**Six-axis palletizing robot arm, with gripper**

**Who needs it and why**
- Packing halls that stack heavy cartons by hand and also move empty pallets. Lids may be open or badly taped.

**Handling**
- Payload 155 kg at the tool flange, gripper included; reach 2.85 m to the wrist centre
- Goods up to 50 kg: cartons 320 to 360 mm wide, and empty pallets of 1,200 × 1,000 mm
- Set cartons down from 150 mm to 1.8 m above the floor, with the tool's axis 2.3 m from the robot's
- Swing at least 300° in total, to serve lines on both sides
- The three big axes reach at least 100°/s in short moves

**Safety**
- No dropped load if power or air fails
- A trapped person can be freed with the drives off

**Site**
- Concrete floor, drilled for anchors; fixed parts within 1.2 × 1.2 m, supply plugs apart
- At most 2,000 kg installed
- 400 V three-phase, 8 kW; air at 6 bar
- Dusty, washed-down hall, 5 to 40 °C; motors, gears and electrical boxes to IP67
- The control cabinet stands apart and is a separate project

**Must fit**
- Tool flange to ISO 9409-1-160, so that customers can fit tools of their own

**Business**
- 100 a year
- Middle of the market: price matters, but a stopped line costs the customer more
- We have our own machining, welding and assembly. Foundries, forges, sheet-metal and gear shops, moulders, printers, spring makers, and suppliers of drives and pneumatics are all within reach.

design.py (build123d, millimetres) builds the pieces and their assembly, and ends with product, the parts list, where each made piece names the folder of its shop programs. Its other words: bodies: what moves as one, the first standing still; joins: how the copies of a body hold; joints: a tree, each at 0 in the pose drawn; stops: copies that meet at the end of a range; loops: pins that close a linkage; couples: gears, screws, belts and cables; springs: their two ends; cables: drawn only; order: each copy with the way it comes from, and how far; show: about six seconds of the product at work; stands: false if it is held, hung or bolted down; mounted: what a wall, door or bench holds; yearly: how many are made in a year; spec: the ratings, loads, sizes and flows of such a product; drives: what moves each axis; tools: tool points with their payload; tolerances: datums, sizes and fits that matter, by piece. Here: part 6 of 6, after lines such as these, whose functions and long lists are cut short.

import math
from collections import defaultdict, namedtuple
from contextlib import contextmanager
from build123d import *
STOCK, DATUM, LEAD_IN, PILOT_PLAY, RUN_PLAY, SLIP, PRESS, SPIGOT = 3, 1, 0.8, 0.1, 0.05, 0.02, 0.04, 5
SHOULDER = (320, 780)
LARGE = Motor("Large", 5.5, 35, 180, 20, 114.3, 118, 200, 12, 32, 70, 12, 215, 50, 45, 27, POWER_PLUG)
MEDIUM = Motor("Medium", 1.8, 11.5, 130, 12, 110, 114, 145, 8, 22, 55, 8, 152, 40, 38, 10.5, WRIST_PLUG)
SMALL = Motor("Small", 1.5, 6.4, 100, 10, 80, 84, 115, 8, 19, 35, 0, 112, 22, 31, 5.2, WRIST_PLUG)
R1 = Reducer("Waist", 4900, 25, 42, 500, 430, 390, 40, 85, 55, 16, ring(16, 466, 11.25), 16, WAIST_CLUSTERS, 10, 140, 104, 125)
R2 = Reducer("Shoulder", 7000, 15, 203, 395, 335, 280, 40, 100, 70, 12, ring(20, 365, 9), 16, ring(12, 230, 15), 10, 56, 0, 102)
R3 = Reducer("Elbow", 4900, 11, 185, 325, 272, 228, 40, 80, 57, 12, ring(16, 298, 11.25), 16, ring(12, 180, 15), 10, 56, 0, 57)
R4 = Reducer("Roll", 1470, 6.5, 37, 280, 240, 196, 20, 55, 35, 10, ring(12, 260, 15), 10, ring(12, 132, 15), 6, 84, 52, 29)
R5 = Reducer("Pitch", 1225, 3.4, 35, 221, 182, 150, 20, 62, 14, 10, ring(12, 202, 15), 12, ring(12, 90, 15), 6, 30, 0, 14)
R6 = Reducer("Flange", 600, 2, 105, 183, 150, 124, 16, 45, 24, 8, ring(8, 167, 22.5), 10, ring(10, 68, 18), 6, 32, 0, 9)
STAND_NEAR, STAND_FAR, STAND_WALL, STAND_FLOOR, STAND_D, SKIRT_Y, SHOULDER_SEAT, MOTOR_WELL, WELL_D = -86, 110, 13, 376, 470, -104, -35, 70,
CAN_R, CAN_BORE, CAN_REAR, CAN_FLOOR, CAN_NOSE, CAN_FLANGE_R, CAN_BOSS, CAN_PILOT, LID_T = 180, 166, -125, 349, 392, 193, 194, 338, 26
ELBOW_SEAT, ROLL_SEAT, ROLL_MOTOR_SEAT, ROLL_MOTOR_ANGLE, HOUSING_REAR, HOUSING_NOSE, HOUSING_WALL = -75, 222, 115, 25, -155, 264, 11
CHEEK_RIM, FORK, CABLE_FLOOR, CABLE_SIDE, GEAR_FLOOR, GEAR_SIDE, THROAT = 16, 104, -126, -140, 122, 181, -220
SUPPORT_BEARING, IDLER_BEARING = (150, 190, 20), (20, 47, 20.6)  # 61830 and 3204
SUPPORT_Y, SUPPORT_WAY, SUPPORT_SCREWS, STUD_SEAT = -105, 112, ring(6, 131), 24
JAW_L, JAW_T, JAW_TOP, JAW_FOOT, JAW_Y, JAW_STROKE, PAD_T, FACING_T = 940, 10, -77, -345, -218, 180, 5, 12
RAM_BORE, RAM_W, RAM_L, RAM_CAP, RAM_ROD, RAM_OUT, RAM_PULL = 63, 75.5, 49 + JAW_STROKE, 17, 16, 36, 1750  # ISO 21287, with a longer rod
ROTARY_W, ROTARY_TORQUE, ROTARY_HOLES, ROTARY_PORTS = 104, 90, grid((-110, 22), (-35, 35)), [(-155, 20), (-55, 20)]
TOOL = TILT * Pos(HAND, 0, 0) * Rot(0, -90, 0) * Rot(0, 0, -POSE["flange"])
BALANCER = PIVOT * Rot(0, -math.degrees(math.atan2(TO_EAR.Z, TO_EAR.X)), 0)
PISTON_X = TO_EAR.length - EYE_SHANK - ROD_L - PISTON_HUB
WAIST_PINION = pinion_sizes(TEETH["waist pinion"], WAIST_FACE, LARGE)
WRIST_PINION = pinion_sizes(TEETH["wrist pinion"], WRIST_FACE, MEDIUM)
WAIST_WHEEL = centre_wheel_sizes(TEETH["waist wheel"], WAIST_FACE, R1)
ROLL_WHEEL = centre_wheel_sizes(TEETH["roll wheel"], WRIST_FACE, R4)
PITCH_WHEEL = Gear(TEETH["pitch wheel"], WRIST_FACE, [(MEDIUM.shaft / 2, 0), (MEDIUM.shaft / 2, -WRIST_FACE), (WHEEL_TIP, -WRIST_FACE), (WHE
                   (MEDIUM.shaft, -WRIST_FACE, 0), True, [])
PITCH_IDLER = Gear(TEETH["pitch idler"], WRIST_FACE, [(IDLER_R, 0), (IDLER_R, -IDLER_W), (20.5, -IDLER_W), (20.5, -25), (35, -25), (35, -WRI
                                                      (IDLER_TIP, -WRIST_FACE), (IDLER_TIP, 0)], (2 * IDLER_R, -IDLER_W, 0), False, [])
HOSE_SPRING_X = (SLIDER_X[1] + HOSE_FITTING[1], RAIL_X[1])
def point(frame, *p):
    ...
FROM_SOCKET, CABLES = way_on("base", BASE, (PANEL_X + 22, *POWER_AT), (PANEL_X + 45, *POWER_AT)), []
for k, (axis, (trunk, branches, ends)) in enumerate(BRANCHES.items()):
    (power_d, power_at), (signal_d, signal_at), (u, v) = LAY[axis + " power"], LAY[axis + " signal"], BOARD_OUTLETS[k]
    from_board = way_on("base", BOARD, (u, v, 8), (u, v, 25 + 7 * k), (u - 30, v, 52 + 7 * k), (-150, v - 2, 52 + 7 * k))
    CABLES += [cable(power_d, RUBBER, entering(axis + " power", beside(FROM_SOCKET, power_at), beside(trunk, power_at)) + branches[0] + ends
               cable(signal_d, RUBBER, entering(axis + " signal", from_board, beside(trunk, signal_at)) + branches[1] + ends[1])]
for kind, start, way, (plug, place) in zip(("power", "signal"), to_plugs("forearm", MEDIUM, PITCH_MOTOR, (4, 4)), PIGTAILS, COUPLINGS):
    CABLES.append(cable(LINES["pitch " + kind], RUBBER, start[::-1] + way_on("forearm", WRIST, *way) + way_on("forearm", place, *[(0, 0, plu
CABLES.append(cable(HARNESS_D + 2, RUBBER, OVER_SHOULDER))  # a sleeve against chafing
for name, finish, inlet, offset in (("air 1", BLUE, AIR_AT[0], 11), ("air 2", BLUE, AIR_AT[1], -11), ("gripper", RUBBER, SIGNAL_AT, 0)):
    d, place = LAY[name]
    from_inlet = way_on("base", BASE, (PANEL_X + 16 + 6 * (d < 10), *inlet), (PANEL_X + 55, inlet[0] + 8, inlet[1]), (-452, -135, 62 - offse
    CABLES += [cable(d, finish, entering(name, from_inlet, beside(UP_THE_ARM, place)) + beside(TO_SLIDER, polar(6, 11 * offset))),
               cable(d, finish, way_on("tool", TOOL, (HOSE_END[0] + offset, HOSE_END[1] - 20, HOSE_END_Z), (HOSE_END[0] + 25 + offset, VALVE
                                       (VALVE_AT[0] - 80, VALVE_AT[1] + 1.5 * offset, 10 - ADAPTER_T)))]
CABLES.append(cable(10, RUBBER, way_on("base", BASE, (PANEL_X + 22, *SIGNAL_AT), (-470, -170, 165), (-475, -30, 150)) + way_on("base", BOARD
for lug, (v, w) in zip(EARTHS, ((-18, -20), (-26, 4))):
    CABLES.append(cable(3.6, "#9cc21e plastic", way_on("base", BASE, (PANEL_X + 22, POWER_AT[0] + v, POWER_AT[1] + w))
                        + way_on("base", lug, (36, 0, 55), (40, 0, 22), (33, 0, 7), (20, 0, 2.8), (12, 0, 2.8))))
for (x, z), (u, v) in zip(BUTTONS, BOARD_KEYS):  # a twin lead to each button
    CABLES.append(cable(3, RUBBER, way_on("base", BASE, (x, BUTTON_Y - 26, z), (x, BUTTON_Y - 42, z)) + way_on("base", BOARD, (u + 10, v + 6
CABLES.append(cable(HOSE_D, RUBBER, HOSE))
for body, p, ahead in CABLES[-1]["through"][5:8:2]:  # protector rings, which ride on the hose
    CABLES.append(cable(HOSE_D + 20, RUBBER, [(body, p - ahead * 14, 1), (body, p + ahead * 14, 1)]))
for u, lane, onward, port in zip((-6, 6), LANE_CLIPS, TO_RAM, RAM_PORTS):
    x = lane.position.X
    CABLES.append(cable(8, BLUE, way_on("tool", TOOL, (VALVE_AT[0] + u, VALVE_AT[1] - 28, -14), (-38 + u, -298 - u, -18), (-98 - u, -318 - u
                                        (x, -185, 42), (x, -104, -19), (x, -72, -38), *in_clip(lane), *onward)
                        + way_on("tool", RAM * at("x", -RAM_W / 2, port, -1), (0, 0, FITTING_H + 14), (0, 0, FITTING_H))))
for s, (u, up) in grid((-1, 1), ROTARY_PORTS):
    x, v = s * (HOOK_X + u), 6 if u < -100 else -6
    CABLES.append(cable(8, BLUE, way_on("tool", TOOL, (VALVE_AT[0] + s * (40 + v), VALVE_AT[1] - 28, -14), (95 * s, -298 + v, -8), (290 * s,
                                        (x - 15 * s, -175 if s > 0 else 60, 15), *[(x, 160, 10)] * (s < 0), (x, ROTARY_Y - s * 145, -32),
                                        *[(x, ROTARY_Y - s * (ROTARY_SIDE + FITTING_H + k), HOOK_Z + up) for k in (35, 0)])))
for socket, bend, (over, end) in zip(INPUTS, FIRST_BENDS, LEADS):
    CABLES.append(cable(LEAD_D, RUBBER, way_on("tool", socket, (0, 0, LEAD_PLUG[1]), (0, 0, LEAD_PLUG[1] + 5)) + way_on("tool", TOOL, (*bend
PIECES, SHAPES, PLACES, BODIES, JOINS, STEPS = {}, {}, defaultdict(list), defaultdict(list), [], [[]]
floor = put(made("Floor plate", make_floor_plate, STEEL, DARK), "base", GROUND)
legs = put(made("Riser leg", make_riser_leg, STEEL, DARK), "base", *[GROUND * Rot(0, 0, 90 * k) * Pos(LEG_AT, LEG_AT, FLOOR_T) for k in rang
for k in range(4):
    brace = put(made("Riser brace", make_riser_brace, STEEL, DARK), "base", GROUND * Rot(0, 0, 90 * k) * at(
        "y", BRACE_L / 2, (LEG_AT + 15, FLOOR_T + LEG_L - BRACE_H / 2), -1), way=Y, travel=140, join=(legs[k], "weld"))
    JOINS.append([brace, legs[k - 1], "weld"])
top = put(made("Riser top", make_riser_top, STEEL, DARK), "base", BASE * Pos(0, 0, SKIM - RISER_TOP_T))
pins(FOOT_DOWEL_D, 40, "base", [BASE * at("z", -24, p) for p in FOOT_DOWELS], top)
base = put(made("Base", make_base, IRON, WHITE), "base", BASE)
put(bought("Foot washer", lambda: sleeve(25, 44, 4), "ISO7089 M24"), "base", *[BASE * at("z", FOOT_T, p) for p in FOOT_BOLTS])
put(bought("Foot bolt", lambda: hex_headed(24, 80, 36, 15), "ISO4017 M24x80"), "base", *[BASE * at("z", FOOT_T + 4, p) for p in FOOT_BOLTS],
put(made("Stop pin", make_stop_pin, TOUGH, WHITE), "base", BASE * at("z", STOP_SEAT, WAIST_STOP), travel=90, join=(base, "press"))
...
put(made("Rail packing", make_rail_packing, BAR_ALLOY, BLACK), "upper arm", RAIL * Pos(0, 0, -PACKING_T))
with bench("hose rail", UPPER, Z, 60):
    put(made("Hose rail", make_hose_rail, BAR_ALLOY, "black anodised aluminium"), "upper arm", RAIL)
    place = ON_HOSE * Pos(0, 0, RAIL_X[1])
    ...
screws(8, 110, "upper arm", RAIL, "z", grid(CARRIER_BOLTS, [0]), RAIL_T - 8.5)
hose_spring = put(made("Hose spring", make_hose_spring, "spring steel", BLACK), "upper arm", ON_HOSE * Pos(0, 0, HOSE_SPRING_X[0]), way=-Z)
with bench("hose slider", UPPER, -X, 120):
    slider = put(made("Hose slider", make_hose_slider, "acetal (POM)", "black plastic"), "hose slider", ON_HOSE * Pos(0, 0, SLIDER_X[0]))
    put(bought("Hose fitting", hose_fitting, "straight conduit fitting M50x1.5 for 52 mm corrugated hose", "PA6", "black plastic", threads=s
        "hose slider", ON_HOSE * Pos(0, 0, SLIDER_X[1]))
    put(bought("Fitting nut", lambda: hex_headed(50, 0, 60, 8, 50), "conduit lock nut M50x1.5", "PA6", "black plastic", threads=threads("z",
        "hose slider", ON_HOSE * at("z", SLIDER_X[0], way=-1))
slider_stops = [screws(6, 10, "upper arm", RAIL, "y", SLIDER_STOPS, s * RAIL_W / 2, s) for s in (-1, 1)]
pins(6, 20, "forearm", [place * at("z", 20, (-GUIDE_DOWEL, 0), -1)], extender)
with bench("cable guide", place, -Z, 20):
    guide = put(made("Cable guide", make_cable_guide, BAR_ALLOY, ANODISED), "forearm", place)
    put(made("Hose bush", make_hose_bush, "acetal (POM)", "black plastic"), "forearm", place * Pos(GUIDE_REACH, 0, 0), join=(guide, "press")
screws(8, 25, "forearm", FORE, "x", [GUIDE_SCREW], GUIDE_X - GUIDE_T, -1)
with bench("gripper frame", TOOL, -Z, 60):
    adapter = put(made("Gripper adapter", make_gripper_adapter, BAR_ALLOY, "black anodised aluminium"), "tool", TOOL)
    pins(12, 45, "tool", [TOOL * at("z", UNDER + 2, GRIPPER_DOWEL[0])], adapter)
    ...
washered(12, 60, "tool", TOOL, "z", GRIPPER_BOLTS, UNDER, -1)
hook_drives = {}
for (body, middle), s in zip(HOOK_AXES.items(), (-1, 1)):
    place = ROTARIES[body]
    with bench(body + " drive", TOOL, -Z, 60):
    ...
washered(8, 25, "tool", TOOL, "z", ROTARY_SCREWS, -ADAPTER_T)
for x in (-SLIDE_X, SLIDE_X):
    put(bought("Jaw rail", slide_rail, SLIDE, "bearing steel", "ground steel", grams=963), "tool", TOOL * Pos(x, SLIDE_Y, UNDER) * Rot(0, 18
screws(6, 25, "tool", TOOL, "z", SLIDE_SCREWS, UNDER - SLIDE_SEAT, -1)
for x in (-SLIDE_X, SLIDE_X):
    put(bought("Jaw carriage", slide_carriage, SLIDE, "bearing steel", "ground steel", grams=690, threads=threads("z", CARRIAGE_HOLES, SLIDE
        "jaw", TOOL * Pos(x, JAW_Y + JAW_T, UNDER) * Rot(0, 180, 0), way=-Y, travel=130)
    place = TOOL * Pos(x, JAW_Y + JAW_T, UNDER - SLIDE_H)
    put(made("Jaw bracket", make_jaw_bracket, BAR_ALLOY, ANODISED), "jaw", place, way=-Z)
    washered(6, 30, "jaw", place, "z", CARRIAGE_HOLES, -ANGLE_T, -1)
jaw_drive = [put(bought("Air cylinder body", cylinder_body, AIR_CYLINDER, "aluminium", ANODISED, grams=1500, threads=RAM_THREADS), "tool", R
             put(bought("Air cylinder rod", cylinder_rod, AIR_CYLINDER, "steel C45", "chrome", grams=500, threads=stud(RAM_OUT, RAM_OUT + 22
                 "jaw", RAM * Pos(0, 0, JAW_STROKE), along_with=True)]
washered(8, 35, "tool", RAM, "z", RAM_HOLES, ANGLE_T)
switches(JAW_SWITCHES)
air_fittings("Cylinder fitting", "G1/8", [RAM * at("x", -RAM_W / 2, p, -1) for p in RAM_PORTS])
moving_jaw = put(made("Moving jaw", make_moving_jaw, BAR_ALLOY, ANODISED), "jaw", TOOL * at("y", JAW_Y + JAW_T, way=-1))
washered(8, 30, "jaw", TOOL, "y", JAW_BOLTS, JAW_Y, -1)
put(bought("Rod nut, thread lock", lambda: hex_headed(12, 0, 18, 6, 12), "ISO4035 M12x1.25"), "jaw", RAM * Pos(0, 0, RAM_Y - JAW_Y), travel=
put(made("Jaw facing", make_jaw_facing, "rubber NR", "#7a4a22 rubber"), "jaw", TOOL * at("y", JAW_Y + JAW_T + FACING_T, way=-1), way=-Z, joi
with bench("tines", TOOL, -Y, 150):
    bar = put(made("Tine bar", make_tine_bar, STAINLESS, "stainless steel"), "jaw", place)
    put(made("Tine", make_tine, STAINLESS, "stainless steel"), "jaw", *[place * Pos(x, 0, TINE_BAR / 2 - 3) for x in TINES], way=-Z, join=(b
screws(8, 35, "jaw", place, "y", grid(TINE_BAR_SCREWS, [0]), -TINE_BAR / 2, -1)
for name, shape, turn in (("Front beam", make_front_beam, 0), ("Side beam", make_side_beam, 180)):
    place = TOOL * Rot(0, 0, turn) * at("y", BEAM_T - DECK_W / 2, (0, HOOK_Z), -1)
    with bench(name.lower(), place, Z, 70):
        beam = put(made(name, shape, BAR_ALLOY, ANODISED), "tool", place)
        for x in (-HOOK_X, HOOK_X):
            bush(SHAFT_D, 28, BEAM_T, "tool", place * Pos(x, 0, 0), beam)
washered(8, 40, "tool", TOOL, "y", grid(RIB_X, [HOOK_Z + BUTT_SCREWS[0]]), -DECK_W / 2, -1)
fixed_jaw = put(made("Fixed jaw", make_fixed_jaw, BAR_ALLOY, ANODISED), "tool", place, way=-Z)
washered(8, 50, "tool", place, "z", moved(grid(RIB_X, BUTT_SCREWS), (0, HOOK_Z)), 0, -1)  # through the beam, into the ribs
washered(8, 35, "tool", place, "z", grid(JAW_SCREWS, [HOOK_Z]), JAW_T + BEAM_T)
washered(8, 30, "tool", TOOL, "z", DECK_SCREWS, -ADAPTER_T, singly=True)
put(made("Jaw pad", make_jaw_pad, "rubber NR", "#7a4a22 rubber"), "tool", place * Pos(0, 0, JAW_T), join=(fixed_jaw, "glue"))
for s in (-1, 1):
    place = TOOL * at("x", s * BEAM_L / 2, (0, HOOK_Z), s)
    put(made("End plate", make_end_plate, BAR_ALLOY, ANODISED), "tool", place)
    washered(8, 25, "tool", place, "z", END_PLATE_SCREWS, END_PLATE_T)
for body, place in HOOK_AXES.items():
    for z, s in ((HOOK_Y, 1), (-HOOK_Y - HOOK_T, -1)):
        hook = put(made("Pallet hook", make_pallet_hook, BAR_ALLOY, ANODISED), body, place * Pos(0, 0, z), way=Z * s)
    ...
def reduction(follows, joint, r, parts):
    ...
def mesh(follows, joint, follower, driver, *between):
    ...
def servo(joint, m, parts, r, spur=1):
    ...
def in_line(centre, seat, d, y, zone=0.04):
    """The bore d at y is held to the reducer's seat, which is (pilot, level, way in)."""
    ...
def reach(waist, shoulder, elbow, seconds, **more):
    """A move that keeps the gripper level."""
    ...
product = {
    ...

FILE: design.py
    "couples": [
        reduction("waist input", "waist", R1, waist_gears),
        mesh("waist rotor", "waist input", WAIST_PINION, WAIST_WHEEL, waist_motor[2], waist_gears[2]),
        reduction("shoulder rotor", "shoulder", R2, shoulder_gears),
        reduction("elbow rotor", "elbow", R3, elbow_gears),
        reduction("roll input", "roll", R4, roll_gears),
        mesh("roll rotor", "roll input", WRIST_PINION, ROLL_WHEEL, roll_motor[2], roll_gears[2]),
        reduction("pitch input", "pitch", R5, pitch_gears),
        mesh("pitch idler", "pitch input", PITCH_IDLER, PITCH_WHEEL, idler, pitch_wheel),
        mesh("pitch rotor", "pitch idler", WRIST_PINION, PITCH_IDLER, pitch_motor[2], idler),
        reduction("flange rotor", "flange", R6, flange_gears)],
    "springs": [{"copy": copy, "from": ["balancer rod", point(BALANCER, PISTON_X, 0, 0)], "to": ["balancer", point(BALANCER, CAN_FLOOR, 0, 0)]}
                for copy in springs]
    + [{"copy": hose_spring, "from": ["hose slider", point(ON_HOSE, 0, 0, HOSE_SPRING_X[0])], "to": ["upper arm", point(ON_HOSE, 0, 0, HOSE_SPRING_X[1])]}],
    # With 155 kg, gripper included, weight asks 10.5 kN m of the shoulder (at most 5.3 net of the balancer, which gives 6.6 at full reach) and 4.3 kN m of the elbow
    # The motors' torques hold up to their rated speeds, and fall toward the top speeds
    "drives": [
        servo("waist", LARGE, waist_motor, R1, WAIST_WHEEL.teeth / WAIST_PINION.teeth),
        servo("shoulder", LARGE, shoulder_motor, R2),
        servo("elbow", LARGE, elbow_motor, R3),
        servo("roll", MEDIUM, roll_motor, R4, ROLL_WHEEL.teeth / WRIST_PINION.teeth),
        servo("pitch", MEDIUM, pitch_motor, R5, PITCH_WHEEL.teeth / WRIST_PINION.teeth),
        servo("flange", SMALL, flange_motor, R6),
        {"joint": "jaw", "by": jaw_drive, "rated": RAM_PULL, "peak": RAM_PULL, "speed": 250},
        *[{"joint": body, "by": parts, "rated": ROTARY_TORQUE, "peak": ROTARY_TORQUE, "speed": 120} for body, parts in hook_drives.items()]],
    "tolerances": {
        "Turret": in_line(SHOULDER, (R2.pilot, SHOULDER_SEAT, 1), LARGE.pilot, MOTOR_WELL - 12),
        "Arm housing": in_line((0, 0), (R3.pilot, ELBOW_SEAT, 1), LARGE.pilot, MOTOR_WELL - 12),
        "Wrist housing": in_line((0, 0), (R5.pilot, GEAR_FLOOR, -1), SUPPORT_BEARING[1] + SLIP, SUPPORT_Y - 10, 0.05)},
    "tools": [{"on": "Tool flange-1", "at": TOOL.position, "payload_kg": 155}],  # of which the gripper takes 96
    # Rails, all from the controller's cabinet, whose two-channel stop circuit cuts the drives and drops the brakes:
    #   motor power, 400 V three-phase, by the power socket: amplifiers 1 to 3 (22 A, 55 A peak; 4 x 4 mm2) and 4 to 6 (7 A, 18 A peak; 4 x 1 mm2),
    #     one cable from the socket to each motor's power plug, whose fourth core earths that link; base and box each have an earth wire and screw
    #   brakes, 24 V 5 A, switched by the controller, by the signal socket to the encoder board, where a 33 V suppressor lets each brake close quickly;
    #     by hand a brake lifts only while its button and the enable button are both held (24 V, 6.3 A fuse); the controller reads the enable button back
    #   encoders, 5 V 1 A and six RS-485 pairs, by the signal socket to the board; its lithium cell keeps the turn counts;
    #     one 6 mm cable from the board to each motor's signal plug carries that motor's brake and encoder, which also reports its thermal protector
    #   gripper, 24 V 1 A and a bus pair, by the signal socket, the 8 mm cable and the hose to the valve terminal; a three-core lead from each of its inputs
    #     to the six position switches and the carton sensor; the arm moves off only with a carton seen, the jaw off both ends and its pressure switch made,
    #     and comes down on a stack only with both pairs of hooks reported up
    #   air, 6 bar, two 10 mm tubes from the inlets through the hose to the valve terminal; 8 mm tubes to each port
    "cables": CABLES,
    # The finished cables are pulled in link by link, their small plugs first, before that link's clamps, clips and covers close
    "order": STEPS[0],  # they, and the oil that is filled in last, have no step of their own
    "show": [{"move": {"front hooks": 90, "rear hooks": 90}, "seconds": 0.8},
             reach(-80, -4, -14, 1.2, flange=-60),
             reach(-80, 6, -6, 0.5),
             {"move": {"jaw": JAW_STROKE}, "seconds": 0.4},
             reach(-80, -14, -22, 0.7),
             reach(100, -4, -30, 1.8, flange=90, **{"hose retractor": 150}),
             reach(100, 14, -22, 0.6),
             {"move": {"jaw": 0}, "seconds": 0.4},
             reach(40, -14, -26, 0.9, roll=25, flange=0, **{"hose retractor": 45}),
             reach(0, 0, 0, 0.9, roll=0, **{"front hooks": 0, "rear hooks": 0, "hose retractor": 0})],
    "stands": False,
    "mounted": ["Floor plate-1"],  # by eight M20 floor anchors, which aren't drawn
    "spec": {"grams": 1695000, "volts": 400, "watts": 8000, "ip": 67},
}
